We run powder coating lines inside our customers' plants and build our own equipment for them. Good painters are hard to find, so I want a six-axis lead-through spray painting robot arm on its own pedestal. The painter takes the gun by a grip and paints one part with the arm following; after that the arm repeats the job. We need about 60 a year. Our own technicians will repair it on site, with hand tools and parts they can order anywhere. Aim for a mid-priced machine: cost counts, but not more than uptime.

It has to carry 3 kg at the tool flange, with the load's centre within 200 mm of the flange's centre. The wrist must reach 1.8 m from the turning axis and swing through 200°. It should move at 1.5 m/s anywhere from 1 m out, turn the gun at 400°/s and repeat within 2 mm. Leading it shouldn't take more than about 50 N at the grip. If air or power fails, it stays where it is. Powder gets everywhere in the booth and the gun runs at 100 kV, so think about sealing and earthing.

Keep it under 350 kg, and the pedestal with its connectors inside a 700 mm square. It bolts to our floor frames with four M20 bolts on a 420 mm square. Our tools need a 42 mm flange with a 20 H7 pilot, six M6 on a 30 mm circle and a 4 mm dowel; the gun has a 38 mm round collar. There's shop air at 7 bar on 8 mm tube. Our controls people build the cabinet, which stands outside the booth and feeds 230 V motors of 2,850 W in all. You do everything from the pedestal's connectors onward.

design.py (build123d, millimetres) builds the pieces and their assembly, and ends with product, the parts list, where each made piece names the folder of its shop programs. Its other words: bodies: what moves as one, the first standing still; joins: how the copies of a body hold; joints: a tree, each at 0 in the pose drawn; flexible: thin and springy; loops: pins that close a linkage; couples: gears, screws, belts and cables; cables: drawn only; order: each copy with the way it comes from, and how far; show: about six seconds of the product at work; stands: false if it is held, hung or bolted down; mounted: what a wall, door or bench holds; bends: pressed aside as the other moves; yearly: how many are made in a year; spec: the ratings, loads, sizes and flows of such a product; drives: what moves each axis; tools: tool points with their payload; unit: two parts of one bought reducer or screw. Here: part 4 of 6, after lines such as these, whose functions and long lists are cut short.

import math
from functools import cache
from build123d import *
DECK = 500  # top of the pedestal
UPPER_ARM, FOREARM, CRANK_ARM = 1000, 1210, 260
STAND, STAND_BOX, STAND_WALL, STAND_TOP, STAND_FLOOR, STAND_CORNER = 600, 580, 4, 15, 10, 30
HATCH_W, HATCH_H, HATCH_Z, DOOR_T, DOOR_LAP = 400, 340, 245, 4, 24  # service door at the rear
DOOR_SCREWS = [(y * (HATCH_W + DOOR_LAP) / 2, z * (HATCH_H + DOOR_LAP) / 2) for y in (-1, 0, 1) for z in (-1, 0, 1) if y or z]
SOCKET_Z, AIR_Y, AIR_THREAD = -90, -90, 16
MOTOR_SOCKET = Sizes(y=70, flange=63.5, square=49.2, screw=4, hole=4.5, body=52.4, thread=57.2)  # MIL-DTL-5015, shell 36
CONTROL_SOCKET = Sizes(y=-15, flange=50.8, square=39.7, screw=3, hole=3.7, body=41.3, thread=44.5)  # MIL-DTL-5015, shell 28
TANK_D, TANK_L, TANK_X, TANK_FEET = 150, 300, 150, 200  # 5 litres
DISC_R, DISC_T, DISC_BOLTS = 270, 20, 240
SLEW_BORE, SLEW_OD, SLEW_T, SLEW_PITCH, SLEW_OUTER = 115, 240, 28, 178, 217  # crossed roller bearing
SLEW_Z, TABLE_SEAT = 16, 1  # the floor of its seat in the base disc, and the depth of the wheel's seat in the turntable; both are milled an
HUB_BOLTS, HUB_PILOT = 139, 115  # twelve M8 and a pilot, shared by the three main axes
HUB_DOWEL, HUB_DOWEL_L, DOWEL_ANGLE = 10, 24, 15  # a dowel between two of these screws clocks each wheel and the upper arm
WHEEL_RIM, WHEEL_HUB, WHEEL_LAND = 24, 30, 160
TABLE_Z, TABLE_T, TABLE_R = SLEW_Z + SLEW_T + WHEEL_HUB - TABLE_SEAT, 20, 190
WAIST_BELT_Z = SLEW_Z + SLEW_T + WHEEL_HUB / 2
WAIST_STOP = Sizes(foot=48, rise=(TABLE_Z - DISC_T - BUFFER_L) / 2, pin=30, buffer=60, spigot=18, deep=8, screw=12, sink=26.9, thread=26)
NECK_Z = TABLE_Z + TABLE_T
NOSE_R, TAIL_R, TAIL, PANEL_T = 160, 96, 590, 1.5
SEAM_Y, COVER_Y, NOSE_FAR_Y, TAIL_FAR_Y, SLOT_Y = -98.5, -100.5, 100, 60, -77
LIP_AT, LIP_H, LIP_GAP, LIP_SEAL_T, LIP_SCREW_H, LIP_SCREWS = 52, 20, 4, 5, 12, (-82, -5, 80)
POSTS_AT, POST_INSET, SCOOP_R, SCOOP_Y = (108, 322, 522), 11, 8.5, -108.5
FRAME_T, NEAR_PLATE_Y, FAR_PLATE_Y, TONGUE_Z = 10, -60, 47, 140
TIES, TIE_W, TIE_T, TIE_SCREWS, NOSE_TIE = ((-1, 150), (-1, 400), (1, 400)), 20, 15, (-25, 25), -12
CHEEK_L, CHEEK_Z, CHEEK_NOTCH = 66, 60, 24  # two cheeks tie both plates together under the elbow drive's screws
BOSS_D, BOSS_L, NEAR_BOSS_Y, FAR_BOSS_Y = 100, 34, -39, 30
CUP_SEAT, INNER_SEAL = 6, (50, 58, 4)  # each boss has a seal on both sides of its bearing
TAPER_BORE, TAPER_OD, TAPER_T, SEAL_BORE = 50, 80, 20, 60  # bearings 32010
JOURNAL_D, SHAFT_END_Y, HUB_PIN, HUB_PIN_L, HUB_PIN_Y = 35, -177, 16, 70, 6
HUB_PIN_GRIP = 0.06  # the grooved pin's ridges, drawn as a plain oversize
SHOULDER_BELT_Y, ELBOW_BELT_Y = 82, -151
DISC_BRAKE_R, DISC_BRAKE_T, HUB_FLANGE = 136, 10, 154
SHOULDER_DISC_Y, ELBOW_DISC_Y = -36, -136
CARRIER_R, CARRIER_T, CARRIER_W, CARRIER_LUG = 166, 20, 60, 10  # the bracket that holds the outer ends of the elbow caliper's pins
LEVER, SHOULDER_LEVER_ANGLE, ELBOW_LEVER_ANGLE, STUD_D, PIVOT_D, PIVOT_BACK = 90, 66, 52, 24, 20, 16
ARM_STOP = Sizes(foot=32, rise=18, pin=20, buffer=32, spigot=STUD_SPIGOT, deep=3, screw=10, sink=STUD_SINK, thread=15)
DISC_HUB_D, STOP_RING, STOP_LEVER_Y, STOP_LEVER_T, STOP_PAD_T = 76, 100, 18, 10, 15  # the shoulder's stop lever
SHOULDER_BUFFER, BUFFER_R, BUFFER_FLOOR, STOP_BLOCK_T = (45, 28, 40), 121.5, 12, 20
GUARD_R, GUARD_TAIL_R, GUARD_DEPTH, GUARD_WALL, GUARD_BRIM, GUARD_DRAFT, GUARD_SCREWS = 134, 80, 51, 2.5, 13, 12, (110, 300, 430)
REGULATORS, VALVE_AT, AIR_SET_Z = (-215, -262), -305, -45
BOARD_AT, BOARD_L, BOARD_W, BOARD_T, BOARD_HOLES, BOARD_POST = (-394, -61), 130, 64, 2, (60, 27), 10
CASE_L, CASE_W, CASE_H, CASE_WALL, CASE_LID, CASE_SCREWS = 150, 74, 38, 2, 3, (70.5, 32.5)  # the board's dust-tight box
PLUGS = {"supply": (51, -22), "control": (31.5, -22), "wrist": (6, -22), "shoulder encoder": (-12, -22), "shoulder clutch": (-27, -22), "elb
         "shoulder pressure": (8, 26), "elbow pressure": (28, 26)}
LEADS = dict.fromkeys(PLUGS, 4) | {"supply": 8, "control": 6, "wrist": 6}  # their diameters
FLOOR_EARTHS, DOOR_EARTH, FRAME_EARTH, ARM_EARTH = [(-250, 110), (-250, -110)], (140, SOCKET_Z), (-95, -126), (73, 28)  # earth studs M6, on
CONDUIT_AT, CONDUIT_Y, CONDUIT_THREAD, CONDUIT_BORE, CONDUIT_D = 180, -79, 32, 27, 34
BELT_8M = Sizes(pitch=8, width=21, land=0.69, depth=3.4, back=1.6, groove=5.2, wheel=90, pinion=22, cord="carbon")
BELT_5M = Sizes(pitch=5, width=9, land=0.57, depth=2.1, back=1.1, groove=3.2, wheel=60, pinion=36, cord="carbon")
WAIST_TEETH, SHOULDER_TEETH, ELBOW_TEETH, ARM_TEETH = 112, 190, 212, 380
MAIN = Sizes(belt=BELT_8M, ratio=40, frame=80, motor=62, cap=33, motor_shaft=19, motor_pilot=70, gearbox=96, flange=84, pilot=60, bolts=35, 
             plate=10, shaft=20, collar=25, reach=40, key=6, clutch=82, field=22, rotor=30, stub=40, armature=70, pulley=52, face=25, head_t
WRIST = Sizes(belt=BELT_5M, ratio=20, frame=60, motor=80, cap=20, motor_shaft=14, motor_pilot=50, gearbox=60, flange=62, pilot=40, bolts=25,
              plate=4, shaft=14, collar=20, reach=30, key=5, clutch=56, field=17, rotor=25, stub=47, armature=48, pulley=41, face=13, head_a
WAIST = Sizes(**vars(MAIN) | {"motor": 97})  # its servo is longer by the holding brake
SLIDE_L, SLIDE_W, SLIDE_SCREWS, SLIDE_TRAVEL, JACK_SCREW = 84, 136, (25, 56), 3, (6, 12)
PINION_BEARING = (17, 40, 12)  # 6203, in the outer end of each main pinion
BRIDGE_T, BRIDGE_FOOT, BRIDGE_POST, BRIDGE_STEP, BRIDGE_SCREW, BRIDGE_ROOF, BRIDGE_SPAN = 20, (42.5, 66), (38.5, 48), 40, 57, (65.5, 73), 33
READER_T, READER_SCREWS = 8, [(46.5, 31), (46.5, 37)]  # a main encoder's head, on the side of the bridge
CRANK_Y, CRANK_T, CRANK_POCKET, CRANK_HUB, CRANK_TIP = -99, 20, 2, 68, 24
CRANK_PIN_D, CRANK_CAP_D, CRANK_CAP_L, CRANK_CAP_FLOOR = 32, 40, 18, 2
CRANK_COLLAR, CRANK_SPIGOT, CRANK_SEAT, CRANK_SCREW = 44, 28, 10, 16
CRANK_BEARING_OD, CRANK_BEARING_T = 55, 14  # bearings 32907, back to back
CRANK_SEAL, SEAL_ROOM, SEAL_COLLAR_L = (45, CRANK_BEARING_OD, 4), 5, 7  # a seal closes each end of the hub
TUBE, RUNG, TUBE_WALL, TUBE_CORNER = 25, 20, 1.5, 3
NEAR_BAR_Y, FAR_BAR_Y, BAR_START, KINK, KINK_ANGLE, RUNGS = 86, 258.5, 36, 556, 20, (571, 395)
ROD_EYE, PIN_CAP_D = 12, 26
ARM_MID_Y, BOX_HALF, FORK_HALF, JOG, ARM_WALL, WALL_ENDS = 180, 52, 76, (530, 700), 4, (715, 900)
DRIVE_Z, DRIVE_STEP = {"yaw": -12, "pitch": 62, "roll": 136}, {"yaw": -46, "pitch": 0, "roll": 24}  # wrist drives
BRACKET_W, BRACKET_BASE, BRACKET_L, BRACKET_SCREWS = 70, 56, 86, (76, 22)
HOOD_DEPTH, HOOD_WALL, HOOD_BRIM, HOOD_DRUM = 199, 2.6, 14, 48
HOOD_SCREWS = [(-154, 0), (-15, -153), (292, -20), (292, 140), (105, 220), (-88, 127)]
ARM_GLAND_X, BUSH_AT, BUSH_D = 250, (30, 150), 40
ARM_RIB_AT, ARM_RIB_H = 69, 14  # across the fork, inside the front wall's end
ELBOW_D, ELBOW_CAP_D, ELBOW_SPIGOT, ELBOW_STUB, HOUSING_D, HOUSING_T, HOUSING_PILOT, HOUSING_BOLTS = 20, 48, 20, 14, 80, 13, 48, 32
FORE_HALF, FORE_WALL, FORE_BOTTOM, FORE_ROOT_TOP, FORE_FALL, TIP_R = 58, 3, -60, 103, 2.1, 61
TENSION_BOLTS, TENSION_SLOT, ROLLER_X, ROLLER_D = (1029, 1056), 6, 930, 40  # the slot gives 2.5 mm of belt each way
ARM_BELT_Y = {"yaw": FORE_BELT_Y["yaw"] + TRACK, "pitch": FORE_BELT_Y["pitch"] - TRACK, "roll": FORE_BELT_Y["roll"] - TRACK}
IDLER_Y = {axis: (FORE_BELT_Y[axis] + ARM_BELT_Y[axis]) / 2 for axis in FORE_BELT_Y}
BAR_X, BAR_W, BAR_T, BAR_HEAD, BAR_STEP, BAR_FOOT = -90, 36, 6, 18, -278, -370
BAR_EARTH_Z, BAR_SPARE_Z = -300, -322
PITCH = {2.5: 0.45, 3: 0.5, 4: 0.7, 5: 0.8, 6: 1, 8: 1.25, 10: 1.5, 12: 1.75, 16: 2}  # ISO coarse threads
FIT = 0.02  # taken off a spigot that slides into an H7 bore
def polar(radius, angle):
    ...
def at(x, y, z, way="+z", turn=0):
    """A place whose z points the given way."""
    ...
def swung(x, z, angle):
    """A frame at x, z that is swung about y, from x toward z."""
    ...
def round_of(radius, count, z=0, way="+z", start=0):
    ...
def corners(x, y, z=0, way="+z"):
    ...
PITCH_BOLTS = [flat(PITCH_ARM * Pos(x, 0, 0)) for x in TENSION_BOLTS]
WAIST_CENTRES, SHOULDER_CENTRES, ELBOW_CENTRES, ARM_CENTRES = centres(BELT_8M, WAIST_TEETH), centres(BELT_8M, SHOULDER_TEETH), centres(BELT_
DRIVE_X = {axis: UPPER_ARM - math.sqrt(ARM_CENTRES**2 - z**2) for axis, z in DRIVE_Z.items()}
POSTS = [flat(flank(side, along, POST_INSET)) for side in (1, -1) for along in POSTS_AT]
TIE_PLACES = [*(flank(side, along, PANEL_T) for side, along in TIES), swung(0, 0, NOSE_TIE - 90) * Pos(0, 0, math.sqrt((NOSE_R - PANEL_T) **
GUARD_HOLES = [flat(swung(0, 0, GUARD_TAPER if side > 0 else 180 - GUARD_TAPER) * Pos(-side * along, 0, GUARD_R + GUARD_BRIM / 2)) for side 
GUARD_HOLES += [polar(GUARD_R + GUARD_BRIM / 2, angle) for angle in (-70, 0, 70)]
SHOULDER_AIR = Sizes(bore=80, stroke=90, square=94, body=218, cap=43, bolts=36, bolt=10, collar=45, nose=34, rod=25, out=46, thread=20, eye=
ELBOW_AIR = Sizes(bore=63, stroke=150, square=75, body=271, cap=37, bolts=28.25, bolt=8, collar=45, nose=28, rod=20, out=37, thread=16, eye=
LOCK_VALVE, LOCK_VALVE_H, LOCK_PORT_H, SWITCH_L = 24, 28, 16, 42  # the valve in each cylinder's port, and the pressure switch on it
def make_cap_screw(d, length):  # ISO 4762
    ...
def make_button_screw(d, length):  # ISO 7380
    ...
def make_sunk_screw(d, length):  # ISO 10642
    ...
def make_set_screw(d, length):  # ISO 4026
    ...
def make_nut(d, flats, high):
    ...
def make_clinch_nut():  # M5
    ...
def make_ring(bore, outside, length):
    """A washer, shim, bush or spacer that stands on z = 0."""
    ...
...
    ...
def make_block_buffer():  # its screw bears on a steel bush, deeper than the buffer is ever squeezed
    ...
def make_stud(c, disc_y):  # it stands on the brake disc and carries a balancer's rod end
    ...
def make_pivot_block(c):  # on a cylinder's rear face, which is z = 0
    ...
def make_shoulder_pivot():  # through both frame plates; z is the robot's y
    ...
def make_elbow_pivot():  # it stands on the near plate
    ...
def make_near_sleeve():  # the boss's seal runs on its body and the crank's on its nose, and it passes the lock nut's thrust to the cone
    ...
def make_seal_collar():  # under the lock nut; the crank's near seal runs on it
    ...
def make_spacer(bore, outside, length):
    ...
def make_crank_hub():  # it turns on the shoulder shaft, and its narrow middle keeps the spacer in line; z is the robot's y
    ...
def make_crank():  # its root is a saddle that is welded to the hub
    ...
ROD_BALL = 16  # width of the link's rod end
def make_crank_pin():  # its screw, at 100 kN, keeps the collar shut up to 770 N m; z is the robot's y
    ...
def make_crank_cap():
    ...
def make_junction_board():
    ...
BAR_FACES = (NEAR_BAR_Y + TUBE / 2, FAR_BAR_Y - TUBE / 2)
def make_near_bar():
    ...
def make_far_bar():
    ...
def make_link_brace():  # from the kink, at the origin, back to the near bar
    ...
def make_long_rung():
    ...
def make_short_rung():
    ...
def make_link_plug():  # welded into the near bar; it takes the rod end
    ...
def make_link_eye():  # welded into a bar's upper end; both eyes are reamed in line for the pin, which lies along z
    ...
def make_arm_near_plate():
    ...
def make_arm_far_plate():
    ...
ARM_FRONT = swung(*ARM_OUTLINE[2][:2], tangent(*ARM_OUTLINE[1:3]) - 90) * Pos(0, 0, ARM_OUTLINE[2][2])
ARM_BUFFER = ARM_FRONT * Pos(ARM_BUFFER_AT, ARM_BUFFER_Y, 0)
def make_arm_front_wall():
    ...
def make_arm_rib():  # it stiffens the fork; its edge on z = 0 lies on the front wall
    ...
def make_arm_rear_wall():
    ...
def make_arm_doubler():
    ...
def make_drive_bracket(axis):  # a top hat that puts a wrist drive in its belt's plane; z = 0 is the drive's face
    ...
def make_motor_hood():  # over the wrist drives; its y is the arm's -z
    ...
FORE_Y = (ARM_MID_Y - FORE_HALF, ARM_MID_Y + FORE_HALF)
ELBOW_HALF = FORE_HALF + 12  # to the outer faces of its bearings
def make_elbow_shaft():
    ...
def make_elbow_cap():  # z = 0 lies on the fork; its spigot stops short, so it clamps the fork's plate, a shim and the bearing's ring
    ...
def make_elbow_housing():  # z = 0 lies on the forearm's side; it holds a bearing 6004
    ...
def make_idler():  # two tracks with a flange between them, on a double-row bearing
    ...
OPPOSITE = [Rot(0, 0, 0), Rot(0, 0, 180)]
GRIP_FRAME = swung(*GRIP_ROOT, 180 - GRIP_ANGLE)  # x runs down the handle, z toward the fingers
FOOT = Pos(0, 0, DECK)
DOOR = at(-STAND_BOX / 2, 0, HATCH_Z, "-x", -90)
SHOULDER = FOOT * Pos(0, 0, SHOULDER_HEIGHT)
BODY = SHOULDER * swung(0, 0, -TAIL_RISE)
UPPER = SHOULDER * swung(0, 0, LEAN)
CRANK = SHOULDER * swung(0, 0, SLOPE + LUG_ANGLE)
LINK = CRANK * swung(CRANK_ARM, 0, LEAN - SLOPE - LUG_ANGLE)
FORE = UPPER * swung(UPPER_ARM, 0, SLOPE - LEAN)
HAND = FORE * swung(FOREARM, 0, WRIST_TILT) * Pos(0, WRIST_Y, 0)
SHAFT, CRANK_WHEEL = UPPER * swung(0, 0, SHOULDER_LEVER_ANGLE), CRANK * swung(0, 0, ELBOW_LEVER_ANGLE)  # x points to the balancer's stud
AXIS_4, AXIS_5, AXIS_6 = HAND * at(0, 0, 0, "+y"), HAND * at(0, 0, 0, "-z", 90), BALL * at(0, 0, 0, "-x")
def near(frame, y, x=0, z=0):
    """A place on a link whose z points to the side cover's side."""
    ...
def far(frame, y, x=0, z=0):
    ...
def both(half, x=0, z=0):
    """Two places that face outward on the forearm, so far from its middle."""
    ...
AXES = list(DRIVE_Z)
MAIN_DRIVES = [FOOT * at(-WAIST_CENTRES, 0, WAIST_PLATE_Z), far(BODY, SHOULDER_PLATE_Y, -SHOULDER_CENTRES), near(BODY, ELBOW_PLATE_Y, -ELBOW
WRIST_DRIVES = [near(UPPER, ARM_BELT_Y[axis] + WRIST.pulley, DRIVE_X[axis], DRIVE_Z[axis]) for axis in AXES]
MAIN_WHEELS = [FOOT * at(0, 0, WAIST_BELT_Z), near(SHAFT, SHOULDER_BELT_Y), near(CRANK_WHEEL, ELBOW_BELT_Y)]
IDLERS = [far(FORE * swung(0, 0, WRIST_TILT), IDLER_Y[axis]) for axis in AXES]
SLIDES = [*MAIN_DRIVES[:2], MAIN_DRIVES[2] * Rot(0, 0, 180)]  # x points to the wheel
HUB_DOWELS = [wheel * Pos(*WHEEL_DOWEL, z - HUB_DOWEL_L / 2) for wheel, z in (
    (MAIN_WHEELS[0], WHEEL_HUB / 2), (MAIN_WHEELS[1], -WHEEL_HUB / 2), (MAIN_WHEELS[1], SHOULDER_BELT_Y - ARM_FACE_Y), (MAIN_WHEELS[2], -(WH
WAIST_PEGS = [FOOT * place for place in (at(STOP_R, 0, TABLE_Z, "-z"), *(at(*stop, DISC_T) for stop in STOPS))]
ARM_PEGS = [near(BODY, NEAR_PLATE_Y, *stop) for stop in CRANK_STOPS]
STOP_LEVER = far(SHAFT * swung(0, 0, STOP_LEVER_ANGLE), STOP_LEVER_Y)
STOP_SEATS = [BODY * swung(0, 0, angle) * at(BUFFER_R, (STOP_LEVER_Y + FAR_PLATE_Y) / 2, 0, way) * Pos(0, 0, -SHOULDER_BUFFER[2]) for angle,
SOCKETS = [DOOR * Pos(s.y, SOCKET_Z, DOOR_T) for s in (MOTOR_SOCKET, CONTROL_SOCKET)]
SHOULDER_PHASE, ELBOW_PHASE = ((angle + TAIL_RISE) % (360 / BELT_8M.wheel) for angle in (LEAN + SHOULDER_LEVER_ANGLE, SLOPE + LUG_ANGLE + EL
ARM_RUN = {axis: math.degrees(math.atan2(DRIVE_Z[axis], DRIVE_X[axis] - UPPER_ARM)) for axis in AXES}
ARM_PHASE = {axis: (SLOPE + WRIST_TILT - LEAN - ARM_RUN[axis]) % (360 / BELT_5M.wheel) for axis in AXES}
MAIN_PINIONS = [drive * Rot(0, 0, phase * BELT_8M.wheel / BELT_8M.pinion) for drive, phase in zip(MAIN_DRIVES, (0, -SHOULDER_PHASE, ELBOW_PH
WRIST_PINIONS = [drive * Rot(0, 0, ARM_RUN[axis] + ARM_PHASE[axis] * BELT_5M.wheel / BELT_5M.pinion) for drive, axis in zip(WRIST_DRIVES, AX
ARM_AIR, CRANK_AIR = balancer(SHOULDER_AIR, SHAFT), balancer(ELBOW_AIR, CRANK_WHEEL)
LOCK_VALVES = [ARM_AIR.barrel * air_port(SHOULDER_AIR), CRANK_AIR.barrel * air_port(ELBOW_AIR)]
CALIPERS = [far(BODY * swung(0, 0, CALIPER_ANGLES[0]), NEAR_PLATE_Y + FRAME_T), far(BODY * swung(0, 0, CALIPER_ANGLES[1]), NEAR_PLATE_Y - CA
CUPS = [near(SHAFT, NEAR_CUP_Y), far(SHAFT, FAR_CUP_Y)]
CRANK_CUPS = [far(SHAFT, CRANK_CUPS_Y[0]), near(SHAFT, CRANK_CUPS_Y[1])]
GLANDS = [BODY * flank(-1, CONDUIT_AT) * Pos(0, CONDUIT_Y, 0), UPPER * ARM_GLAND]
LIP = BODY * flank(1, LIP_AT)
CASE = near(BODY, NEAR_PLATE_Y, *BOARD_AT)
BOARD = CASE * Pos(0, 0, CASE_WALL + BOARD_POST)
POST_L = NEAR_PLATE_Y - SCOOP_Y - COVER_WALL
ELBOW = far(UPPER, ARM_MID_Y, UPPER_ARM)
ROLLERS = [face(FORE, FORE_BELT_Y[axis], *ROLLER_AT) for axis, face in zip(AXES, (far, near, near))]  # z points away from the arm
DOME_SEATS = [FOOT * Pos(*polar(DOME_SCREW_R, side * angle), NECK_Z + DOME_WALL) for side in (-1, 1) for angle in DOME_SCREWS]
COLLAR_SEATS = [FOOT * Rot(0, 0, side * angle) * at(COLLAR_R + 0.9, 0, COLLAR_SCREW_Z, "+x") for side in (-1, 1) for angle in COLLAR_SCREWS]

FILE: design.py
BRACKET_SEATS = [drive * place for drive, axis in zip(WRIST_DRIVES, AXES) for place in corners(*BRACKET_SCREWS, DRIVE_STEP[axis] - WRIST.plate, "-z")]
SLIDE_SEATS = [drive * place for drive in MAIN_DRIVES[:2] for place in corners(*SLIDE_SCREWS, -MAIN.plate, "-z")] + [MAIN_DRIVES[2] * place for place in corners(*SLIDE_SCREWS)]
STUD_ENDS = [far(SHAFT, SHOULDER_AIR.y + SHOULDER_AIR.ball / 2, LEVER), far(CRANK_WHEEL, ELBOW_AIR.y + ELBOW_AIR.ball / 2, LEVER)]
STUD_FEET = [near(SHAFT, SHOULDER_DISC_Y, LEVER), near(CRANK_WHEEL, ELBOW_DISC_Y, LEVER), far(BODY, NEAR_PLATE_Y + FRAME_T, *ELBOW_AIR.anchor)]
EARTH_STUDS = [Pos(*FLOOR_EARTHS[0], STAND_FLOOR), near(BODY, NEAR_PLATE_Y, *FRAME_EARTH), far(UPPER, ARM_HUB_END_Y, *ARM_EARTH),
               DOOR * at(*DOOR_EARTH, 0, "-z"), Pos(*FLOOR_EARTHS[1], STAND_FLOOR)]
PIN_ENDS = [far(CRANK, NEAR_BAR_Y + ROD_BALL / 2, CRANK_ARM), near(LINK, NEAR_BAR_Y - TUBE / 2, UPPER_ARM), far(LINK, FAR_BAR_Y + TUBE / 2, UPPER_ARM)]
ELBOW_ENDS = [near(UPPER, ARM_MID_Y - FORK_HALF, UPPER_ARM), far(UPPER, ARM_MID_Y + FORK_HALF, UPPER_ARM)]
TENSION_SEATS = [place for x in TENSION_BOLTS for place in both(FORE_HALF, x)]
PITCH_SEATS = [far(FORE, FORE_Y[1], *bolt) for bolt in PITCH_BOLTS]
BAR_EARTH = HAND * at(BAR_X, 0, BAR_EARTH_Z, "-x")
CROSS_SEATS = both(FORE_HALF + 5, FOREARM)
IDLER_BEARING = 16  # width
IDLER_FACES = [FORE_Y[0], *(IDLER_Y[axis] + side * IDLER_BEARING / 2 for axis in AXES for side in (-1, 1)), FORE_Y[1]]


# The product

STEEL, SHEET_STEEL, C45, FREE_CUTTING, STAINLESS = "mild steel S235", "steel DC01", "steel C45", "free-cutting steel 11SMnPb30", "stainless steel 303"
ALUMINIUM, SHEET_ALUMINIUM, ABS = "aluminium 6061-T6", "aluminium 5052-H32", "ABS"
STRONG_STEEL, ALLOY_STEEL, SHEET_STAINLESS = "structural steel S355", "alloy steel 42CrMo4", "stainless steel 304"
YELLOW, BLACK, GREY, DARK = "#f0cd1c paint", "#262729 paint", "#8c8c88 paint", "dark grey paint"
BRIGHT, ANODISED_BLACK, BARE, ZINC, BLACKENED = "aluminium", "black anodised aluminium", "steel", "zinc steel", "blackened steel"
SLEW = "crossed roller bearing RU178G, 115 x 240 x 28, sealed, both rings with twelve 9 mm holes, counterbored from opposite sides"
TAPER_BEARING = "taper roller bearing 32010 X, 50 x 80 x 20"
LINK_ROD_END = "lined rod end, 12 mm eye on a male M12 stud"
LARGE_GEAR = "hardened mitre gear, module 2, 26 teeth, {}"
POWDER_GUN = "automatic corona powder gun, 100 kV 100 uA, flat jet"
MAIN_SERVO = "AC servo motor 80 mm, IP65, 750 W, 230 V 4.2 A, 2.4 N m, 7.2 peak, 3000 rpm, 5000 at most, with encoder and thermal protector"
WAIST_SERVO = MAIN_SERVO + ", and a spring-applied brake of 2.5 N m"
WRIST_SERVO = "AC servo motor 60 mm, IP65, 200 W, 230 V 1.6 A, 0.64 N m, 1.9 peak, 3000 rpm, with encoder and thermal protector, and a spring-applied brake of 0.64 N m"
MAIN_GEARBOX, WRIST_GEARBOX = "planetary gearbox 80 mm, two stages, 40:1, 110 N m, 176 peak, taper roller output bearings for 4.8 kN", "planetary gearbox 60 mm, two stages, 20:1, 44 N m, 70 peak"
MAIN_CLUTCH = "tooth clutch 160 N m, spring engaged, released by 24 V 1.2 A, potted coil, with pulley 22-8M and encoder ring"
WRIST_CLUTCH = "tooth clutch 25 N m, spring engaged, released by 24 V 0.4 A, potted coil, with pulley 36-5M and encoder ring"
ROLL_CLUTCH = "multi-disc friction clutch, set to slip at 6 N m, spring engaged, released by 24 V 0.4 A, potted coil, with pulley 36-5M and encoder ring"
CALIPER = "floating disc brake caliper on two guide pins, spring applied, air released, braking force 2.4 kN, for a 10 mm disc"
CRANK_BEARING = "taper roller bearing 32907, 35 x 55 x 14"
ANGULAR_BEARING = "sealed angular contact ball bearing 71902, 15 x 28 x 7, 25 degrees, matched back to back"
UP, DOWN, NEAR, FAR = Vector(0, 0, 1), Vector(0, 0, -1), Vector(0, -1, 0), Vector(0, 1, 0)


def made(folder, material, finish, **more):
    return {"folder": folder, "material": material, "finish": finish, **more}


def bought(name):
    return {"bought": name}


def unit(name, material, grams, finish=None, holes=None):
    return {"bought": name, "material": material, "grams": grams, "finish": finish or material, **({"threads": holes} if holes else {})}


def belt(kind, teeth):
    grams = round(teeth * kind.pitch * kind.width * kind.pitch * 0.0007)
    return {**unit(f"endless high-torque toothed belt {teeth * kind.pitch}-{kind.pitch}M-{kind.width}, {kind.cord} cord", "rubber", grams, "black rubber"), "flexible": True}


def xyz(vector):
    return [round(value, 4) for value in vector]


def out(place, x=0, y=0, z=1):
    """A direction of a place: its z, unless another is given."""
    return (place * Pos(x, y, z)).position - place.position


def male(d, pitch, start, end):
    return [{"male": True, "d": d, "pitch": pitch, "from": [0, 0, start], "to": [0, 0, end]}]


def tapped_at(places, d, depth, pitch=None):
    return [{"male": False, "d": d, "pitch": pitch or PITCH[d], "from": xyz(place.position), "to": xyz(place.position - out(place) * depth)} for place in places]


def gearbox_threads(s):
    return tapped_at(corners(s.bolts, s.bolts), s.bolt, 14) + tapped_at(corners(s.motor_bolts, s.motor_bolts, -s.gearbox, "-z"), s.bolt - 1, 14)


def copies(name, last, first=1):
    return [f"{name}-{k}" for k in range(first, last + 1)]


def joined(how, firsts, seconds):
    """Each of the first copies to its own of the second, or all to one."""
    return [[first, seconds[k * len(seconds) // len(firsts)], how] for k, first in enumerate(firsts)]


def hinge(name, on, moves, place, **more):
    return {"name": name, "type": "hinge", "on": on, "moves": moves, "at": xyz(place.position), "axis": xyz(out(place)), **more}


def put(names, way=UP, travel=900):
    return {"put": names, "from": xyz(way.normalized()), "travel": travel}


def bring(names, *moves):
    return {"put": names, "path": [xyz(move) for move in moves]}


def loop_on(names):
    return {"put": names, "in_place": "wound"}


def group(name, *steps):
    return {"group": name, "steps": list(steps)}


def servo(size, k):
    """The stator and the rotor of a drive's servo; the waist has one of its own."""
    size, k = (size, k) if size == "Wrist" else ("Waist", 1) if k == 1 else (size, k - 1)
    return [f"{size} servo-{k}", f"{size} servo rotor-{k}"]


def clutch(size, k, part):
    """A part of a drive's clutch; the roll has one of its own."""
    return f"Roll {part}-1" if (size, k) == ("Wrist", 3) else f"{size} {part}-{k}"


def key_steps(names, place, *moves):
    """Two keys go into a shaft from opposite sides."""
    return [bring([name], out(place * side, 3, 0, 0), *moves) for name, side in zip(names, OPPOSITE)]


def drive_group(size, k, place, plate, s):
    """A drive is built on its plate."""
    name, front = lambda part: f"{size} {part}-{k}", out(place)
    screws = lambda part, count: copies(f"{size} {part} screw", count * k, count * (k - 1) + 1)
    coupling = [put([clutch(size, k, part) for part in ("clutch pulley", "clutch rotor", "clutch field", "encoder ring")], front), put([name("shaft washer")], front)]
    if s is MAIN:  # the bearing is pressed in on the bench, over the washer, while the clutch stands on its rotor's hub; the shaft's screw passes through it
        coupling = [group(f"clutch {k}", *coupling, put([f"Pinion bearing inner-{k}", f"Pinion bearing outer-{k}"], front)), put([f"@clutch {k}"], front)]
        last = [put(copies("Jack screw", 2 * k, 2 * k - 1), out(SLIDES[k - 1], -1, 0, 0))]
    else:
        last = [bring([name("encoder head")], out(place * Rot(0, 0, s.head_turn), 5, 0, 0) + front * 0.5, front * 200), put(screws("encoder", 2), front)]
    return group(f"{size.lower()} drive {k}",
                 put([plate], front),
                 put([name("gearbox"), name("gearbox sun"), name("gearbox carrier")], -front),
                 put(servo(size, k), -front),
                 put(screws("servo", 4), -front),
                 *coupling,
                 put(screws("gearbox", 4), front),
                 put([name("shaft screw")], front),
                 *last)


def bridge_steps(k):
    """A main drive's bridge, with its encoder's head, goes on over the belt."""
    front, side = out(MAIN_DRIVES[k - 1]), out(MAIN_DRIVES[k - 1], -1, 0, 0)
    return [group(f"bridge {k}", put([f"Pinion bridge-{k}"]), put([f"Main encoder head-{k}"], side), put(copies("Main encoder screw", 2 * k, 2 * k - 1), side)),
            put([f"@bridge {k}"], front),
            put(copies("Bridge screw", 2 * k, 2 * k - 1), front)]


def roller_group(k):
    way = out(ROLLERS[k - 1])
    return group(f"tensioner {k}",
                 put([f"Tension arm-{k}"]),
                 put([f"Roller axle-{k}"], way),
                 group(f"roller {k}", put([f"Tension roller-{k}"]), put([f"Roller bearing inner-{k}", f"Roller bearing outer-{k}"], way)),
                 put([f"@roller {k}"], way),
                 put([f"Roller circlip-{k}"], way))


def cylinder_group(name, k, air):
    back = -out(air.barrel)
    return group(f"{name.lower()} balancer",
                 put([f"{name} cylinder-1", f"{name} piston rod-1"]),
                 group(f"{name.lower()} block", put([f"{name} pivot block-1"]), put([f"Pivot bush-{2 * k - 1}"], FAR), put([f"Pivot bush-{2 * k}"], NEAR)),
                 put([f"@{name.lower()} block"], back),
                 put(copies(f"{name} block screw", 4), back),
                 put([f"{name} rod nut-1"], -back))


def valve_steps(k, air, side):
    """A cylinder's lock valve, with its bleed valve and its pressure switch, which comes from that side."""
    return [put([f"Lock valve-{k}"], out(LOCK_VALVES[k - 1]), 30), bring([f"Pressure switch-{k}"], out(air.barrel) * -15, side * 120), put([f"Bleed valve-{k}"], NEAR)]


def cable(d, finish, *legs):
    """Each leg is a body, one of its frames, and the points that the cable passes in it; three more numbers give its direction there."""
    stops = [(body, frame, spot) for body, frame, *spots in legs for spot in spots]
    points = [(frame * Pos(*spot[:3])).position for _, frame, spot in stops]
    chords = [(b - a).normalized() for a, b in zip(points, points[1:])]
    ways = [out(frame, *spot[3:]) if spot[3:] else before + after for (_, frame, spot), before, after in zip(stops, chords[:1] + chords, chords + chords[-1:])]
    return {"d": d, "finish": finish, "through": [[body, xyz(point), xyz(way.normalized())] for (body, _, _), point, way in zip(stops, points, ways)]}


def from_door(socket, x, y):
    """From the back of a socket into the pedestal."""
    return "base", SOCKETS[socket], (x, y, -18, 0, 0, -1)


def up_the_waist(x, y, lane):
    """Through the hollow waist at x, y, and into a lane of the neck."""
    return ("base", FOOT, (x, y, -140, 0, 0, 1)), ("body", FOOT, (x, y, TABLE_Z - 20, 0, 0, 1), (*lane, TONGUE_Z + 15, 0, 0, 1))


def plug(body, drive, s):
    """Into a servo's socket."""
    return body, drive * Rot(0, 0, s.head_turn), (s.frame / 2 + 15, 0, -s.plate - s.gearbox - s.socket, -1, 0, 0)


def to_clutch(body, drive, s, turn):
    return body, drive * Rot(0, 0, turn), (s.clutch / 2, 0, s.field / 2 + 2, -1, 0, 0)


def to_encoder(body, drive, s):
    if s is MAIN:
        return body, drive, (-(BRIDGE_T + READER_T) / 2, READER_SCREWS[0][0] + 5, READER_SCREWS[0][1] + 3, 0, -1, 0)
    return body, drive * Rot(0, 0, s.head_turn), (s.head_at + 6, 0, s.field, -1, 0, 0)


def from_board(name):
    """From a plug on the junction board, out through the lid of its box."""
    return "body", CASE, (*PLUGS[name], CASE_WALL + BOARD_POST + BOARD_T, 0, 0, 1), (*PLUGS[name], CASE_H + CASE_LID + 2, 0, 0, 1)


def board_lead(name, *legs):
    return cable(LEADS[name], LEAD, from_board(name), *legs)


def to_the_wrist(x, y):
    """Through the conduit, at x, y in its two fittings, and into the upper arm."""
    return ("body", GLANDS[0], (x, y, -11, 0, 0, 1), (x, y, 26, 0, 0, 1)), *CONDUIT[1:-1], ("upper arm", GLANDS[1], (x, y, 26, 0, 0, -1), (x, y, -11, 0, 0, -1))


def to_valve(k, x, y, z):
    """Onto the side of a cylinder's lock valve that faces x, y."""
    return ("shoulder barrel", "elbow barrel")[k], LOCK_VALVES[k], (x * LOCK_VALVE / 2, y * LOCK_VALVE / 2, z, -x, -y, 0)


def to_switch(k):
    return ("shoulder barrel", "elbow barrel")[k], LOCK_VALVES[k] * SWITCH_PORT, (0, 0, SWITCH_L, 0, 0, -1)


def coil(radius, pitch, turns):
    """The points of a coiled lead along z, four to a turn."""
    return [(*polar(radius, 90 * k), pitch * k / 4, *polar(radius, 90 * k + 90), pitch / (2 * math.pi)) for k in range(4 * turns + 1)]


DRIVEN = [("waist", "base", "Main", 1), ("shoulder", "body", "Main", 2), ("elbow", "body", "Main", 3), ("yaw", "upper arm", "Wrist", 1), ("pitch", "upper arm", "Wrist", 2), ("roll", "upper arm", "Wrist", 3)]
MAIN_RATIO, WRIST_RATIO, EFFICIENCY = MAIN.ratio * BELT_8M.wheel / BELT_8M.pinion, WRIST.ratio * BELT_5M.wheel / BELT_5M.pinion, 0.88
WINDOW = far(UPPER, ARM_MID_Y, DRIVE_X["roll"], DRIVE_Z["roll"])
INWARD = -out(AXIS_5)
MOTOR_LEAD, LEAD, EARTH, AIR_LINE, HOSE, PALE_HOSE = "orange rubber", "black rubber", "green plastic", "blue plastic", "black rubber", "#c9c9cc plastic"
# The conduit hangs in one open turn of 1.4 m; with the upper arm right forward, and bends of 100 mm, it needs 1.15 m
CONDUIT = [("body", GLANDS[0], (0, 0, 26, 0, 0, 1)), ("body", SHOULDER, (-335, -58, -160), (-415, 10, -255), (-400, 100, -315), (-295, 190, -312), (-205, 300, -296)),
           ("upper arm", SHOULDER, (-208, 432, -280), (-328, 484, -262), (-434, 385, -235), (-410, 225, -175)), ("upper arm", GLANDS[1], (0, 0, 26, 0, 0, -1))]
IN_THE_ARM = "upper arm", UPPER, (200, 176, 150), (85, 172, 150)
HOSE_END, WRAP_END = ("forearm", FORE, (1108, ARM_MID_Y, 104, 1, 0, 0.15)), ("drum", HAND, (101, 0, -158, -0.6, 0, -0.8))
COILED = HAND * GRIP_FRAME * swung(146, -4, 22)  # z runs down the coiled length of the grip's lead
BREAKOUT = "upper arm", UPPER, (BUSH_AT[0], ARM_MID_Y + BOX_HALF + 4, BUSH_AT[1], 0, 1, 0)  # where the wrist's harness fans out, under the hood


if __name__ == "__main__":
    assembly = Compound(children=[
        # Pedestal
        Pos(0, 0, 0) * make_pedestal_floor(),  # Pedestal floor-1
        *[place * make_pedestal_shell() for place in (at(0, 0, STAND_FLOOR), at(0, 0, DECK - STAND_TOP, "-z"))],  # Pedestal shell
        DOOR * make_pedestal_back(),  # Pedestal back-1
        FOOT * make_pedestal_top(),  # Pedestal top-1
        DOOR * make_connector_door(),  # Connector door-1
        *[DOOR * Pos(*place, DOOR_T) * make_button_screw(4, 10) for place in DOOR_SCREWS],  # Door screw
        SOCKETS[0] * make_panel_socket(MOTOR_SOCKET),  # Motor socket-1
        SOCKETS[1] * make_panel_socket(CONTROL_SOCKET),  # Panel socket-1
        *[SOCKETS[0] * place * make_cap_screw(4, 10) for place in corners(MOTOR_SOCKET.square / 2, MOTOR_SOCKET.square / 2, 4)],  # Socket screw
        *[SOCKETS[1] * place * make_cap_screw(3, 10) for place in corners(CONTROL_SOCKET.square / 2, CONTROL_SOCKET.square / 2, 4)],  # Panel socket screw
        DOOR * Pos(AIR_Y, SOCKET_Z, DOOR_T) * make_gland(AIR_THREAD, 8, 14),  # Air inlet-1
        DOOR * at(AIR_Y, SOCKET_Z, 0, "-z") * make_nut(16, 24, 8),  # Air inlet nut-1
        Pos(TANK_X, 0, STAND_FLOOR) * make_tank(),  # Air tank-1
        *[Pos(TANK_X, 0, STAND_FLOOR) * place * make_cap_screw(8, 12) for place in corners(TANK_D / 2 + 12, TANK_FEET / 2, 4)],  # Tank screw
        *[place * make_ring(6.4, 12, 1.2) for place in EARTH_STUDS],  # Earth lug
        *[place * Pos(0, 0, 1.2) * make_cap_screw(6, 8) for place in EARTH_STUDS],  # Earth stud
        # Foot, with axis 1
        FOOT * make_base_disc(),  # Base disc-1
        *[FOOT * place * make_cap_screw(12, 35) for place in round_of(DISC_BOLTS, 8, DISC_T, start=22.5)],  # Base screw
        FOOT * Pos(0, 0, SLEW_Z) * make_slew_outer(),  # Waist bearing outer-1
        FOOT * Pos(0, 0, SLEW_Z) * make_slew_inner(),  # Waist bearing inner-1
        *[FOOT * place * make_cap_screw(8, 30) for place in round_of(SLEW_OUTER / 2, 12, SLEW_Z + SLEW_T - 9, start=15)],  # Waist bearing screw
        FOOT * Pos(0, 0, SLEW_Z) * make_waist_sleeve(),  # Waist sleeve-1
        *[place * make_main_wheel() for place in MAIN_WHEELS],  # Main wheel
        *[place * make_dowel(HUB_DOWEL, HUB_DOWEL_L) for place in HUB_DOWELS],  # Hub dowel
        FOOT * at(0, 0, WAIST_BELT_Z, turn=180) * make_belt(BELT_8M, WAIST_TEETH),  # Waist belt-1
        FOOT * Pos(0, 0, TABLE_Z) * make_turntable(),  # Turntable-1
        *[FOOT * place * make_cap_screw(8, 60) for place in round_of(HUB_BOLTS / 2, 12, SLEW_Z + 9, "-z")],  # Turntable screw
        *[place * make_stop_peg(WAIST_STOP) for place in WAIST_PEGS],  # Stop peg
        WAIST_PEGS[0] * at(0, 0, -TABLE_T, "-z") * make_sunk_screw(12, 35),  # Peg screw-1
        *[place * at(0, 0, -DISC_T, "-z") * make_sunk_screw(12, 35) for place in WAIST_PEGS[1:]],  # Buffer screw
        *[place * Pos(0, 0, WAIST_STOP.rise) * make_buffer_sleeve(WAIST_STOP) for place in WAIST_PEGS],  # Waist buffer
        FOOT * Pos(0, 0, NECK_Z) * make_neck(),  # Neck-1
        FOOT * make_foot_cover(-1),  # Near foot cover-1
        FOOT * make_foot_cover(1),  # Far foot cover-1
        *[place * make_button_screw(5, 12) for place in DOME_SEATS],  # Dome screw
        *[place * make_button_screw(5, 12) for place in COLLAR_SEATS],  # Collar screw
        # The drives of axes 1, 2 and 3
        *[slide * make_slide_plate() for slide in SLIDES],  # Slide plate
        *[slide * at(-SLIDE_SCREWS[0] - 4 - JACK_SCREW[1], side * SLIDE_SCREWS[1], -MAIN.plate / 2, "-x") * make_set_screw(*JACK_SCREW) for slide in SLIDES for side in (1, -1)],  # Jack screw
        MAIN_DRIVES[0] * Pos(0, 0, -MAIN.plate - MAIN.gearbox) * make_servo_stator(WAIST),  # Waist servo-1
        MAIN_DRIVES[0] * Pos(0, 0, -MAIN.plate - MAIN.gearbox) * make_servo_rotor(WAIST),  # Waist servo rotor-1
        *[drive * Pos(0, 0, -MAIN.plate - MAIN.gearbox) * make_servo_stator(MAIN) for drive in MAIN_DRIVES[1:]],  # Main servo
        *[drive * Pos(0, 0, -MAIN.plate - MAIN.gearbox) * make_servo_rotor(MAIN) for drive in MAIN_DRIVES[1:]],  # Main servo rotor
        *[drive * Pos(0, 0, -MAIN.plate - MAIN.gearbox) * place * make_cap_screw(5, 20) for drive in MAIN_DRIVES for place in corners(MAIN.motor_bolts, MAIN.motor_bolts, -8, "-z")],  # Main servo screw
        *[drive * Pos(0, 0, -MAIN.plate) * make_gearbox_housing(MAIN) for drive in MAIN_DRIVES],  # Main gearbox
        *[drive * Pos(0, 0, -MAIN.plate) * make_gearbox_sun(MAIN) for drive in MAIN_DRIVES],  # Main gearbox sun
        *[drive * Pos(0, 0, -MAIN.plate) * make_gearbox_carrier(MAIN) for drive in MAIN_DRIVES],  # Main gearbox carrier
        *[drive * place * make_cap_screw(6, 25) for drive in MAIN_DRIVES for place in corners(MAIN.bolts, MAIN.bolts, 4)],  # Main gearbox screw
        *[drive * make_clutch_field(MAIN) for drive in MAIN_DRIVES],  # Main clutch field
        *[drive * make_clutch_rotor(MAIN) for drive in MAIN_DRIVES],  # Main clutch rotor
        *[pinion * make_clutch_pulley(MAIN) for pinion in MAIN_PINIONS],  # Main clutch pulley
        *[drive * Pos(0, 0, MAIN.rotor) * make_encoder_ring(MAIN) for drive in MAIN_DRIVES],  # Main encoder ring
        *[drive * Pos(0, 0, washer_seat(MAIN)) * make_ring(6.6, MAIN.collar, 2.5) for drive in MAIN_DRIVES],  # Main shaft washer
        *[drive * Pos(0, 0, washer_seat(MAIN) + 2.5) * make_cap_screw(6, 16) for drive in MAIN_DRIVES],  # Main shaft screw
        *[drive * Pos(0, 0, PINION_BEARING_Z) * make_inner_ring(*PINION_BEARING) for drive in MAIN_DRIVES],  # Pinion bearing inner
        *[drive * Pos(0, 0, PINION_BEARING_Z) * make_outer_ring(*PINION_BEARING) for drive in MAIN_DRIVES],  # Pinion bearing outer
        *[drive * make_pinion_bridge() for drive in MAIN_DRIVES],  # Pinion bridge
        *[drive * place * make_cap_screw(10, 50) for drive in MAIN_DRIVES for place in BRIDGE_SEATS],  # Bridge screw
        *[drive * make_main_encoder_head() for drive in MAIN_DRIVES],  # Main encoder head
        *[drive * place * Pos(0, 0, READER_T) * make_cap_screw(3, 16) for drive in MAIN_DRIVES for place in READER_SEATS],  # Main encoder screw
        *[place * make_ring(8.4, 16, 1.6) for place in SLIDE_SEATS],  # Slide washer
        *[place * Pos(0, 0, 1.6) * make_cap_screw(8, 20) for place in SLIDE_SEATS[:4]],  # Waist slide screw
        *[place * Pos(0, 0, 1.6) * make_cap_screw(8, 40) for place in SLIDE_SEATS[4:8]],  # Shoulder slide screw
        *[place * Pos(0, 0, 1.6) * make_cap_screw(8, 50) for place in SLIDE_SEATS[8:]],  # Elbow slide screw
        *[MAIN_DRIVES[1] * place * make_spacer(8.5, 18, FAR_PLATE_Y - SHOULDER_PLATE_Y) for place in corners(*SLIDE_SCREWS)],  # Shoulder slide spacer
        *[MAIN_DRIVES[2] * place * make_spacer(8.5, 18, NEAR_PLATE_Y - ELBOW_PLATE_Y - MAIN.plate) for place in corners(*SLIDE_SCREWS, -MAIN.plate, "-z")],  # Elbow slide spacer
        near(BODY, SHOULDER_BELT_Y) * Rot(0, 0, 180) * make_belt(BELT_8M, SHOULDER_TEETH, SHOULDER_PHASE),  # Shoulder belt-1
        near(BODY, ELBOW_BELT_Y) * Rot(0, 0, 180) * make_belt(BELT_8M, ELBOW_TEETH, ELBOW_PHASE),  # Elbow belt-1
        # Shoulder frame, with axis 2
        BODY * make_near_plate(),  # Near plate-1
        BODY * make_far_plate(),  # Far plate-1
        *[BODY * place * make_frame_tie() for place in TIE_PLACES],  # Frame tie
        *[BODY * Pos(-ELBOW_CENTRES, 0, z) * make_tail_cheek() for z in (CHEEK_Z, -CHEEK_Z - FRAME_T)],  # Tail cheek
        *[place * make_stop_block() for place in STOP_SEATS],  # Stop block
        *[place * make_bearing_boss() for place in (near(BODY, NEAR_BOSS_Y), far(BODY, FAR_BOSS_Y))],  # Bearing boss
        *[place * make_taper_cup() for place in CUPS],  # Shoulder bearing cup
        *[place * make_taper_cone() for place in CUPS],  # Shoulder bearing cone
        *[place * Pos(0, 0, BOSS_L - CUP_SEAT - 8) * make_shaft_seal(SEAL_BORE, TAPER_OD, 8) for place in CUPS],  # Shoulder seal
        *[place * at(0, 0, -1, "-z") * make_shaft_seal(*INNER_SEAL) for place in CUPS],  # Inboard seal
        far(SHAFT, 0) * make_shoulder_shaft(),  # Shoulder shaft-1
        far(SHAFT, SHAFT_KEY_Y) * Pos(TAPER_BORE / 2 - 5.5, 0, 0) * make_key(14, 9, SHAFT_KEY_L),  # Shoulder key-1
        far(SHAFT, 0) * make_arm_hub(),  # Arm hub-1
        *[MAIN_WHEELS[1] * place * make_cap_screw(8, 35) for place in round_of(HUB_BOLTS / 2, 12, WHEEL_HUB / 2 - 9)],  # Shoulder wheel screw
        far(SHAFT, FAR_CUP_Y + TAPER_T) * make_spacer(TAPER_BORE + 2 * FIT, SEAL_BORE, ARM_HUB_Y - FAR_CUP_Y - TAPER_T),  # Far sleeve-1
        near(SHAFT, NEAR_CUP_Y - TAPER_T) * make_near_sleeve(),  # Near sleeve-1
        far(SHAFT, 0) * make_disc_hub(),  # Disc hub-1
        far(SHAFT, HUB_PIN_Y) * at(HUB_PIN_L / 2, 0, 0, "-x") * make_dowel(HUB_PIN + HUB_PIN_GRIP, HUB_PIN_L),  # Hub pin-1
        *[place * make_brake_disc() for place in (far(SHAFT, SHOULDER_DISC_Y), far(CRANK_WHEEL, ELBOW_DISC_Y))],  # Brake disc
        *[near(SHAFT, SHOULDER_DISC_Y + 0.04) * place * make_sunk_screw(8, 20) for place in round_of(HUB_BOLTS / 2, 6, start=30)],  # Disc screw
        *[place * make_caliper() for place in CALIPERS],  # Brake caliper
        *[place * pin * make_caliper_pin() for place in CALIPERS for pin in CALIPER_PINS],  # Caliper pin
        *[face(BODY, y, *hole) * make_cap_screw(8, 25) for face, y, holes in ((near, NEAR_PLATE_Y, CALIPER_HOLES[:2]), (far, NEAR_PLATE_Y + FRAME_T, CALIPER_HOLES[2:])) for hole in holes],  # Caliper screw
        CALIPERS[1] * make_caliper_carrier(),  # Caliper carrier-1
        *[CALIPERS[1] * pin * at(0, 0, -CARRIER_LUG, "-z") * make_cap_screw(8, 25) for pin in CALIPER_PINS],  # Caliper end screw

        *[CALIPERS[1] * place * at(0, 0, 0, "-z") * make_cap_screw(10, 110) for place in CARRIER_SCREWS],  # Carrier screw
        STOP_LEVER * make_stop_lever(),  # Stop lever-1
        STOP_LEVER * Pos(0, 0, STOP_LEVER_T) * make_lever_pad(),  # Lever pad-1
        *[place * make_block_buffer() for place in STOP_SEATS],  # Shoulder buffer
        *[place * Pos(0, 0, BUFFER_FLOOR) * make_cap_screw(6, 25) for place in STOP_SEATS],  # Shoulder buffer screw
        *[place * make_stop_peg(ARM_STOP) for place in ARM_PEGS],  # Arm stop
        *[place * at(0, 0, -FRAME_T, "-z") * make_sunk_screw(10, 20) for place in ARM_PEGS],  # Arm stop screw
        *[place * Pos(0, 0, ARM_STOP.rise) * make_buffer_sleeve(ARM_STOP) for place in ARM_PEGS],  # Arm stop buffer
        # Crank, axis 3
        far(CRANK_WHEEL, 0) * make_crank_hub(),  # Crank hub-1
        CRANK * make_crank(),  # Crank-1
        *[place * make_crank_cone() for place in CRANK_CUPS],  # Crank bearing inner
        *[place * make_crank_cup() for place in CRANK_CUPS],  # Crank bearing outer
        near(SHAFT, CRANK_CUPS_Y[0]) * make_spacer(JOURNAL_D + 0.1, 41, CRANK_CUPS_Y[0] - CRANK_CUPS_Y[1]),  # Crank spacer-1
        *[place * Pos(0, 0, CRANK_BEARING_T + SEAL_ROOM - CRANK_SEAL[2]) * make_shaft_seal(*CRANK_SEAL) for place in CRANK_CUPS],  # Crank seal
        near(SHAFT, CRANK_CONES_Y[1]) * make_seal_collar(),  # Seal collar-1
        near(SHAFT, CRANK_CONES_Y[1] - SEAL_COLLAR_L) * make_lock_nut(),  # Shoulder nut-1
        *[MAIN_WHEELS[2] * place * make_cap_screw(8, 40) for place in round_of(HUB_BOLTS / 2, 6, WHEEL_HUB / 2 - 9, start=30)],  # Elbow wheel screw
        far(CRANK, 0, CRANK_ARM) * make_crank_pin(),  # Crank pin-1
        near(CRANK, CRANK_Y, CRANK_ARM) * make_crank_cap(),  # Crank cap-1
        near(CRANK, CRANK_Y - CRANK_CAP_FLOOR, CRANK_ARM) * make_cap_screw(CRANK_SCREW, 40),  # Crank screw-1
        # Balancers
        ARM_AIR.barrel * make_cylinder_barrel(SHOULDER_AIR),  # Shoulder cylinder-1
        ARM_AIR.rod * make_cylinder_rod(SHOULDER_AIR),  # Shoulder piston rod-1
        ARM_AIR.eye * at(0, 0, -SHOULDER_AIR.eye, "-z") * make_nut(20, 30, 10),  # Shoulder rod nut-1
        ARM_AIR.eye * make_rod_eye(SHOULDER_AIR.thread, SHOULDER_AIR.ball, SHOULDER_AIR.eye),  # Shoulder rod end-1
        ARM_AIR.eye * make_rod_ball(SHOULDER_AIR.thread, SHOULDER_AIR.ball),  # Shoulder rod ball-1
        ARM_AIR.barrel * make_pivot_block(SHOULDER_AIR),  # Shoulder pivot block-1
        *[ARM_AIR.pivot * place * make_cap_screw(10, 35) for place in corners(SHOULDER_AIR.bolts, SHOULDER_AIR.bolts, SHOULDER_AIR.bolt + 2 - PIVOT_BACK, "-z")],  # Shoulder block screw
        CRANK_AIR.barrel * make_cylinder_barrel(ELBOW_AIR),  # Elbow cylinder-1
        CRANK_AIR.rod * make_cylinder_rod(ELBOW_AIR),  # Elbow piston rod-1
        CRANK_AIR.eye * at(0, 0, -ELBOW_AIR.eye, "-z") * make_nut(16, 24, 8),  # Elbow rod nut-1
        CRANK_AIR.eye * make_rod_eye(ELBOW_AIR.thread, ELBOW_AIR.ball, ELBOW_AIR.eye),  # Elbow rod end-1
        CRANK_AIR.eye * make_rod_ball(ELBOW_AIR.thread, ELBOW_AIR.ball),  # Elbow rod ball-1
        CRANK_AIR.barrel * make_pivot_block(ELBOW_AIR),  # Elbow pivot block-1
        *[CRANK_AIR.pivot * place * make_cap_screw(8, 35) for place in corners(ELBOW_AIR.bolts, ELBOW_AIR.bolts, ELBOW_AIR.bolt + 2 - PIVOT_BACK, "-z")],  # Elbow block screw
        far(SHAFT, SHOULDER_DISC_Y + DISC_BRAKE_T, LEVER) * make_stud(SHOULDER_AIR, SHOULDER_DISC_Y),  # Shoulder stud-1
        far(CRANK_WHEEL, ELBOW_DISC_Y + DISC_BRAKE_T, LEVER) * make_stud(ELBOW_AIR, ELBOW_DISC_Y),  # Elbow stud-1
        *[place * make_ring(8.4, 24, 2) for place in STUD_ENDS],  # Stud washer
        *[place * Pos(0, 0, 2) * make_cap_screw(8, 12) for place in STUD_ENDS],  # Stud screw
        *[air.pivot * at(0, side * c.block / 2, 0, way) * make_ring(PIVOT_D, 23, 15) for air, c in ((ARM_AIR, SHOULDER_AIR), (CRANK_AIR, ELBOW_AIR)) for side, way in ((1, "-y"), (-1, "+y"))],  # Pivot bush
        far(BODY, 0, *SHOULDER_AIR.anchor) * make_shoulder_pivot(),  # Shoulder pivot-1
        near(BODY, NEAR_PLATE_Y, *ELBOW_AIR.anchor) * make_elbow_pivot(),  # Elbow pivot-1
        *[place * make_sunk_screw(10, 20) for place in STUD_FEET],  # Stud foot screw
        *[place * make_circlip(LARGE_CLIP) for place in (far(BODY, FAR_PLATE_Y + FRAME_T + 0.05, *SHOULDER_AIR.anchor), near(BODY, NEAR_PLATE_Y - ELBOW_AIR.block - 3.15, *ELBOW_AIR.anchor))],  # Pivot circlip
        *[place * make_lock_valve() for place in LOCK_VALVES],  # Lock valve
        *[place * SWITCH_PORT * make_pressure_switch() for place in LOCK_VALVES],  # Pressure switch
        *[place * BLEED_PORT * make_bleed_valve() for place in LOCK_VALVES],  # Bleed valve
        *[near(BODY, NEAR_PLATE_Y, x, AIR_SET_Z) * make_regulator() for x in REGULATORS],  # Air regulator
        near(BODY, NEAR_PLATE_Y, VALVE_AT, AIR_SET_Z) * make_valve(),  # Brake valve-1
        *[near(BODY, NEAR_PLATE_Y - 3, *hole) * make_cap_screw(4, 12) for hole in AIR_SET_HOLES],  # Air set screw
        CASE * make_board_box(),  # Board box-1
        *[CASE * place * make_standoff(3, 5.5, BOARD_POST, 8) for place in corners(*BOARD_HOLES, CASE_WALL)],  # Board post
        BOARD * make_junction_board(),  # Junction board-1
        *[BOARD * place * make_cap_screw(3, 8) for place in corners(*BOARD_HOLES, BOARD_T)],  # Board screw
        CASE * Pos(0, 0, CASE_H) * make_board_lid(),  # Board box lid-1
        *[CASE * place * make_cap_screw(4, 12) for place in corners(*CASE_SCREWS, CASE_H + CASE_LID)],  # Box lid screw
        # Covers of the shoulder body
        BODY * make_nose_panel(),  # Nose panel-1
        BODY * make_slot_brush(),  # Slot brush-1
        BODY * make_tail_panel(),  # Tail panel-1
        *[BODY * place * Pos(0, y, PANEL_T) * make_button_screw(5, 10) for place in (*TIE_PLACES[:2], swung(0, 0, NOSE_TIE - 90) * Pos(0, 0, NOSE_R - PANEL_T)) for y in TIE_SCREWS],  # Panel screw
        LIP * at((LIP_SEAL_T - LIP_GAP) / 2, 0, 0, "+x", 90) * make_lip_seal(),  # Lip seal-1
        *[LIP * at(PANEL_T, y, LIP_SCREW_H, "+x") * make_cap_screw(5, 12) for y in LIP_SCREWS],  # Lip screw
        *[LIP * at(-LIP_GAP - PANEL_T, y, LIP_SCREW_H, "-x") * make_nut(5, 8, 4.7) for y in LIP_SCREWS],  # Lip nut
        *[near(BODY, NEAR_PLATE_Y, *post) * make_standoff(5, 8, POST_L, 8) for post in POSTS],  # Cover post
        near(BODY, COVER_Y) * make_side_cover(),  # Side cover-1
        near(BODY, COVER_Y) * make_cover_seal(),  # Cover seal-1
        *[near(BODY, SCOOP_Y, *post) * make_cap_screw(5, 12) for post in POSTS],  # Cover screw
        far(BODY, FAR_PLATE_Y + FRAME_T) * make_belt_guard(-1),  # Belt guard-1
        far(BODY, FAR_PLATE_Y + FRAME_T) * make_belt_guard(1),  # Wheel guard-1
        *[far(BODY, FAR_PLATE_Y + FRAME_T + GUARD_WALL, *hole) * make_button_screw(4, 10) for hole in GUARD_HOLES],  # Guard screw
        *[place * make_gland(CONDUIT_THREAD, CONDUIT_BORE, 11) for place in GLANDS],  # Conduit gland
        *[place * at(0, 0, -wall, "-z") * make_nut(CONDUIT_THREAD, 36, 4) for place, wall in zip(GLANDS, (PANEL_T, ARM_WALL))],  # Gland nut
        # Upper arm, with the wrist's drives
        UPPER * make_arm_near_plate(),  # Arm near plate-1
        UPPER * make_arm_far_plate(),  # Arm far plate-1
        UPPER * make_arm_front_wall(),  # Arm front wall-1
        UPPER * make_arm_rear_wall(),  # Arm rear wall-1
        UPPER * ARM_FRONT * Pos(ARM_RIB_AT, ARM_MID_Y, -ARM_WALL) * make_arm_rib(),  # Arm rib-1
        UPPER * ARM_BUFFER * make_rubber_buffer(),  # Link buffer-1
        UPPER * ARM_BUFFER * at(0, 0, -ARM_WALL, "-z") * make_nut(8, 13, 4),  # Link buffer nut-1
        far(UPPER, ARM_FACE_Y + ARM_WALL) * make_arm_doubler(),  # Arm doubler-1
        *[far(SHAFT, ARM_HUB_END_Y) * place * make_cap_screw(8, 25) for place in round_of(HUB_BOLTS / 2, 12)],  # Arm screw
        WRIST_DRIVES[0] * make_drive_bracket("yaw"),  # Yaw bracket-1
        WRIST_DRIVES[1] * make_drive_bracket("pitch"),  # Pitch bracket-1
        WRIST_DRIVES[2] * make_drive_bracket("roll"),  # Roll bracket-1
        *[drive * Pos(0, 0, -WRIST.plate - WRIST.gearbox) * make_servo_stator(WRIST) for drive in WRIST_DRIVES],  # Wrist servo
        *[drive * Pos(0, 0, -WRIST.plate - WRIST.gearbox) * make_servo_rotor(WRIST) for drive in WRIST_DRIVES],  # Wrist servo rotor
        *[drive * Pos(0, 0, -WRIST.plate - WRIST.gearbox) * place * make_cap_screw(4, 20) for drive in WRIST_DRIVES for place in corners(WRIST.motor_bolts, WRIST.motor_bolts, -8, "-z")],  # Wrist servo screw
        *[drive * Pos(0, 0, -WRIST.plate) * make_gearbox_housing(WRIST) for drive in WRIST_DRIVES],  # Wrist gearbox
        *[drive * Pos(0, 0, -WRIST.plate) * make_gearbox_sun(WRIST) for drive in WRIST_DRIVES],  # Wrist gearbox sun
        *[drive * Pos(0, 0, -WRIST.plate) * make_gearbox_carrier(WRIST) for drive in WRIST_DRIVES],  # Wrist gearbox carrier
        *[drive * place * make_cap_screw(5, 20) for drive in WRIST_DRIVES for place in corners(WRIST.bolts, WRIST.bolts, 4)],  # Wrist gearbox screw
        *[drive * make_clutch_field(WRIST) for drive in WRIST_DRIVES[:2]],  # Wrist clutch field
        WRIST_DRIVES[2] * make_clutch_field(WRIST),  # Roll clutch field-1
        *[drive * make_clutch_rotor(WRIST) for drive in WRIST_DRIVES[:2]],  # Wrist clutch rotor
        WRIST_DRIVES[2] * make_clutch_rotor(WRIST),  # Roll clutch rotor-1
        *[pinion * make_clutch_pulley(WRIST) for pinion in WRIST_PINIONS[:2]],  # Wrist clutch pulley
        WRIST_PINIONS[2] * make_clutch_pulley(WRIST),  # Roll clutch pulley-1
        *[drive * Pos(0, 0, WRIST.rotor) * make_encoder_ring(WRIST) for drive in WRIST_DRIVES[:2]],  # Wrist encoder ring
        WRIST_DRIVES[2] * Pos(0, 0, WRIST.rotor) * make_encoder_ring(WRIST),  # Roll encoder ring-1
        *[drive * Pos(0, 0, washer_seat(WRIST)) * make_ring(5.5, WRIST.collar, 2.5) for drive in WRIST_DRIVES],  # Wrist shaft washer
        *[drive * Pos(0, 0, washer_seat(WRIST) + 2.5) * make_cap_screw(5, 16) for drive in WRIST_DRIVES],  # Wrist shaft screw
        *[drive * Rot(0, 0, WRIST.head_turn) * make_encoder_head(WRIST) for drive in WRIST_DRIVES],  # Wrist encoder head
        *[drive * Rot(0, 0, WRIST.head_turn) * Pos(WRIST.head_at, y, 4) * make_cap_screw(3, 8) for drive in WRIST_DRIVES for y in (9.5, -9.5)],  # Wrist encoder screw
        *[place * at(0, 0, -WRIST.plate - ARM_WALL, "-z") * make_clinch_nut() for place in BRACKET_SEATS],  # Bracket nut
        *[place * make_ring(5.3, 10, 1) for place in BRACKET_SEATS],  # Bracket washer
        *[place * Pos(0, 0, 1) * make_cap_screw(5, 12) for place in BRACKET_SEATS],  # Bracket screw
        near(UPPER, ARM_BELT_Y["yaw"], UPPER_ARM) * Rot(0, 0, ARM_RUN["yaw"]) * make_belt(BELT_5M, ARM_TEETH, ARM_PHASE["yaw"]),  # Yaw arm belt-1
        near(UPPER, ARM_BELT_Y["pitch"], UPPER_ARM) * Rot(0, 0, ARM_RUN["pitch"]) * make_belt(BELT_5M, ARM_TEETH, ARM_PHASE["pitch"]),  # Pitch arm belt-1
        near(UPPER, ARM_BELT_Y["roll"], UPPER_ARM) * Rot(0, 0, ARM_RUN["roll"]) * make_belt(BELT_5M, ARM_TEETH, ARM_PHASE["roll"]),  # Roll arm belt-1
        far(UPPER, ARM_MID_Y + BOX_HALF, *BUSH_AT) * make_cable_bush(),  # Cable bush-1
        far(UPPER, ARM_MID_Y + BOX_HALF) * make_motor_hood(),  # Motor hood-1
        *[far(UPPER, ARM_MID_Y + BOX_HALF + HOOD_WALL, *hole) * make_button_screw(4, 8) for hole in HOOD_SCREWS],  # Hood screw
        # Elbow
        ELBOW * make_elbow_shaft(),  # Elbow shaft-1
        *[place * make_elbow_cap() for place in ELBOW_ENDS],  # Elbow cap
        *[place * at(0, 0, -ARM_WALL, "-z") * make_ring(ELBOW_SPIGOT + 0.1, 26, FORK_HALF - ARM_WALL - ELBOW_HALF) for place in ELBOW_ENDS],  # Fork shim
        *[place * Pos(0, 0, 5) * make_sunk_screw(8, 35) for place in ELBOW_ENDS],  # Elbow cap screw
        *[place * make_elbow_housing() for place in both(FORE_HALF)],  # Elbow housing
        *[side * place * make_cap_screw(5, 12) for side in both(FORE_HALF) for place in round_of(HOUSING_BOLTS, 4, HOUSING_T - 6, start=45)],  # Housing screw
        *[side * place * make_clinch_nut() for side in both(FORE_HALF) for place in round_of(HOUSING_BOLTS, 4, -FORE_WALL, "-z", 45)],  # Housing nut
        *[place * make_inner_ring(ELBOW_D, 42, 12) for place in both(FORE_HALF)],  # Elbow bearing inner
        *[place * make_outer_ring(ELBOW_D, 42, 12) for place in both(FORE_HALF)],  # Elbow bearing outer
        *[place * make_idler() for place in IDLERS],  # Idler
        *[place * Pos(0, 0, -IDLER_BEARING / 2) * make_inner_ring(ELBOW_D, 42, IDLER_BEARING) for place in IDLERS],  # Idler bearing inner
        *[place * Pos(0, 0, -IDLER_BEARING / 2) * make_outer_ring(ELBOW_D, 42, IDLER_BEARING) for place in IDLERS],  # Idler bearing outer
        *[far(FORE, y) * make_spacer(ELBOW_D + 0.1, 26, IDLER_FACES[1] - IDLER_FACES[0]) for y in IDLER_FACES[::6]],  # Outer idler spacer
        far(FORE, IDLER_FACES[2]) * make_spacer(ELBOW_D + 0.1, 26, IDLER_FACES[3] - IDLER_FACES[2]),  # Long idler spacer-1
        far(FORE, IDLER_FACES[4]) * make_spacer(ELBOW_D + 0.1, 26, IDLER_FACES[5] - IDLER_FACES[4]),  # Short idler spacer-1
        # Link
        LINK * Pos(0, NEAR_BAR_Y, 0) * make_near_bar(),  # Near bar-1
        LINK * Pos(0, FAR_BAR_Y, 0) * make_far_bar(),  # Far bar-1
        LINK * at(KINK, FAR_BAR_Y, 0, turn=KINK_ANGLE) * make_link_brace(),  # Link brace-1
        LINK * at(RUNGS[0], BAR_FACES[0], 0, turn=90) * make_long_rung(),  # Long rung-1
        LINK * at(RUNGS[1], BAR_FACES[0], 0, turn=90) * make_short_rung(),  # Short rung-1
        LINK * at(BAR_START, NEAR_BAR_Y, 0, "+x") * make_link_plug(),  # Link plug-1
        *[far(LINK, y, UPPER_ARM) * make_link_eye() for y in (NEAR_BAR_Y, FAR_BAR_Y)],  # Link eye
        LINK * at(0, NEAR_BAR_Y, 0, "-x") * make_rod_eye(ROD_EYE, ROD_BALL, 54, True),  # Link rod end-1
        CRANK * Pos(CRANK_ARM, NEAR_BAR_Y, 0) * make_rod_ball(ROD_EYE, ROD_BALL),  # Link rod ball-1
        LINK * at(BAR_START, NEAR_BAR_Y, 0, "-x") * make_nut(12, 18, 6),  # Link nut-1
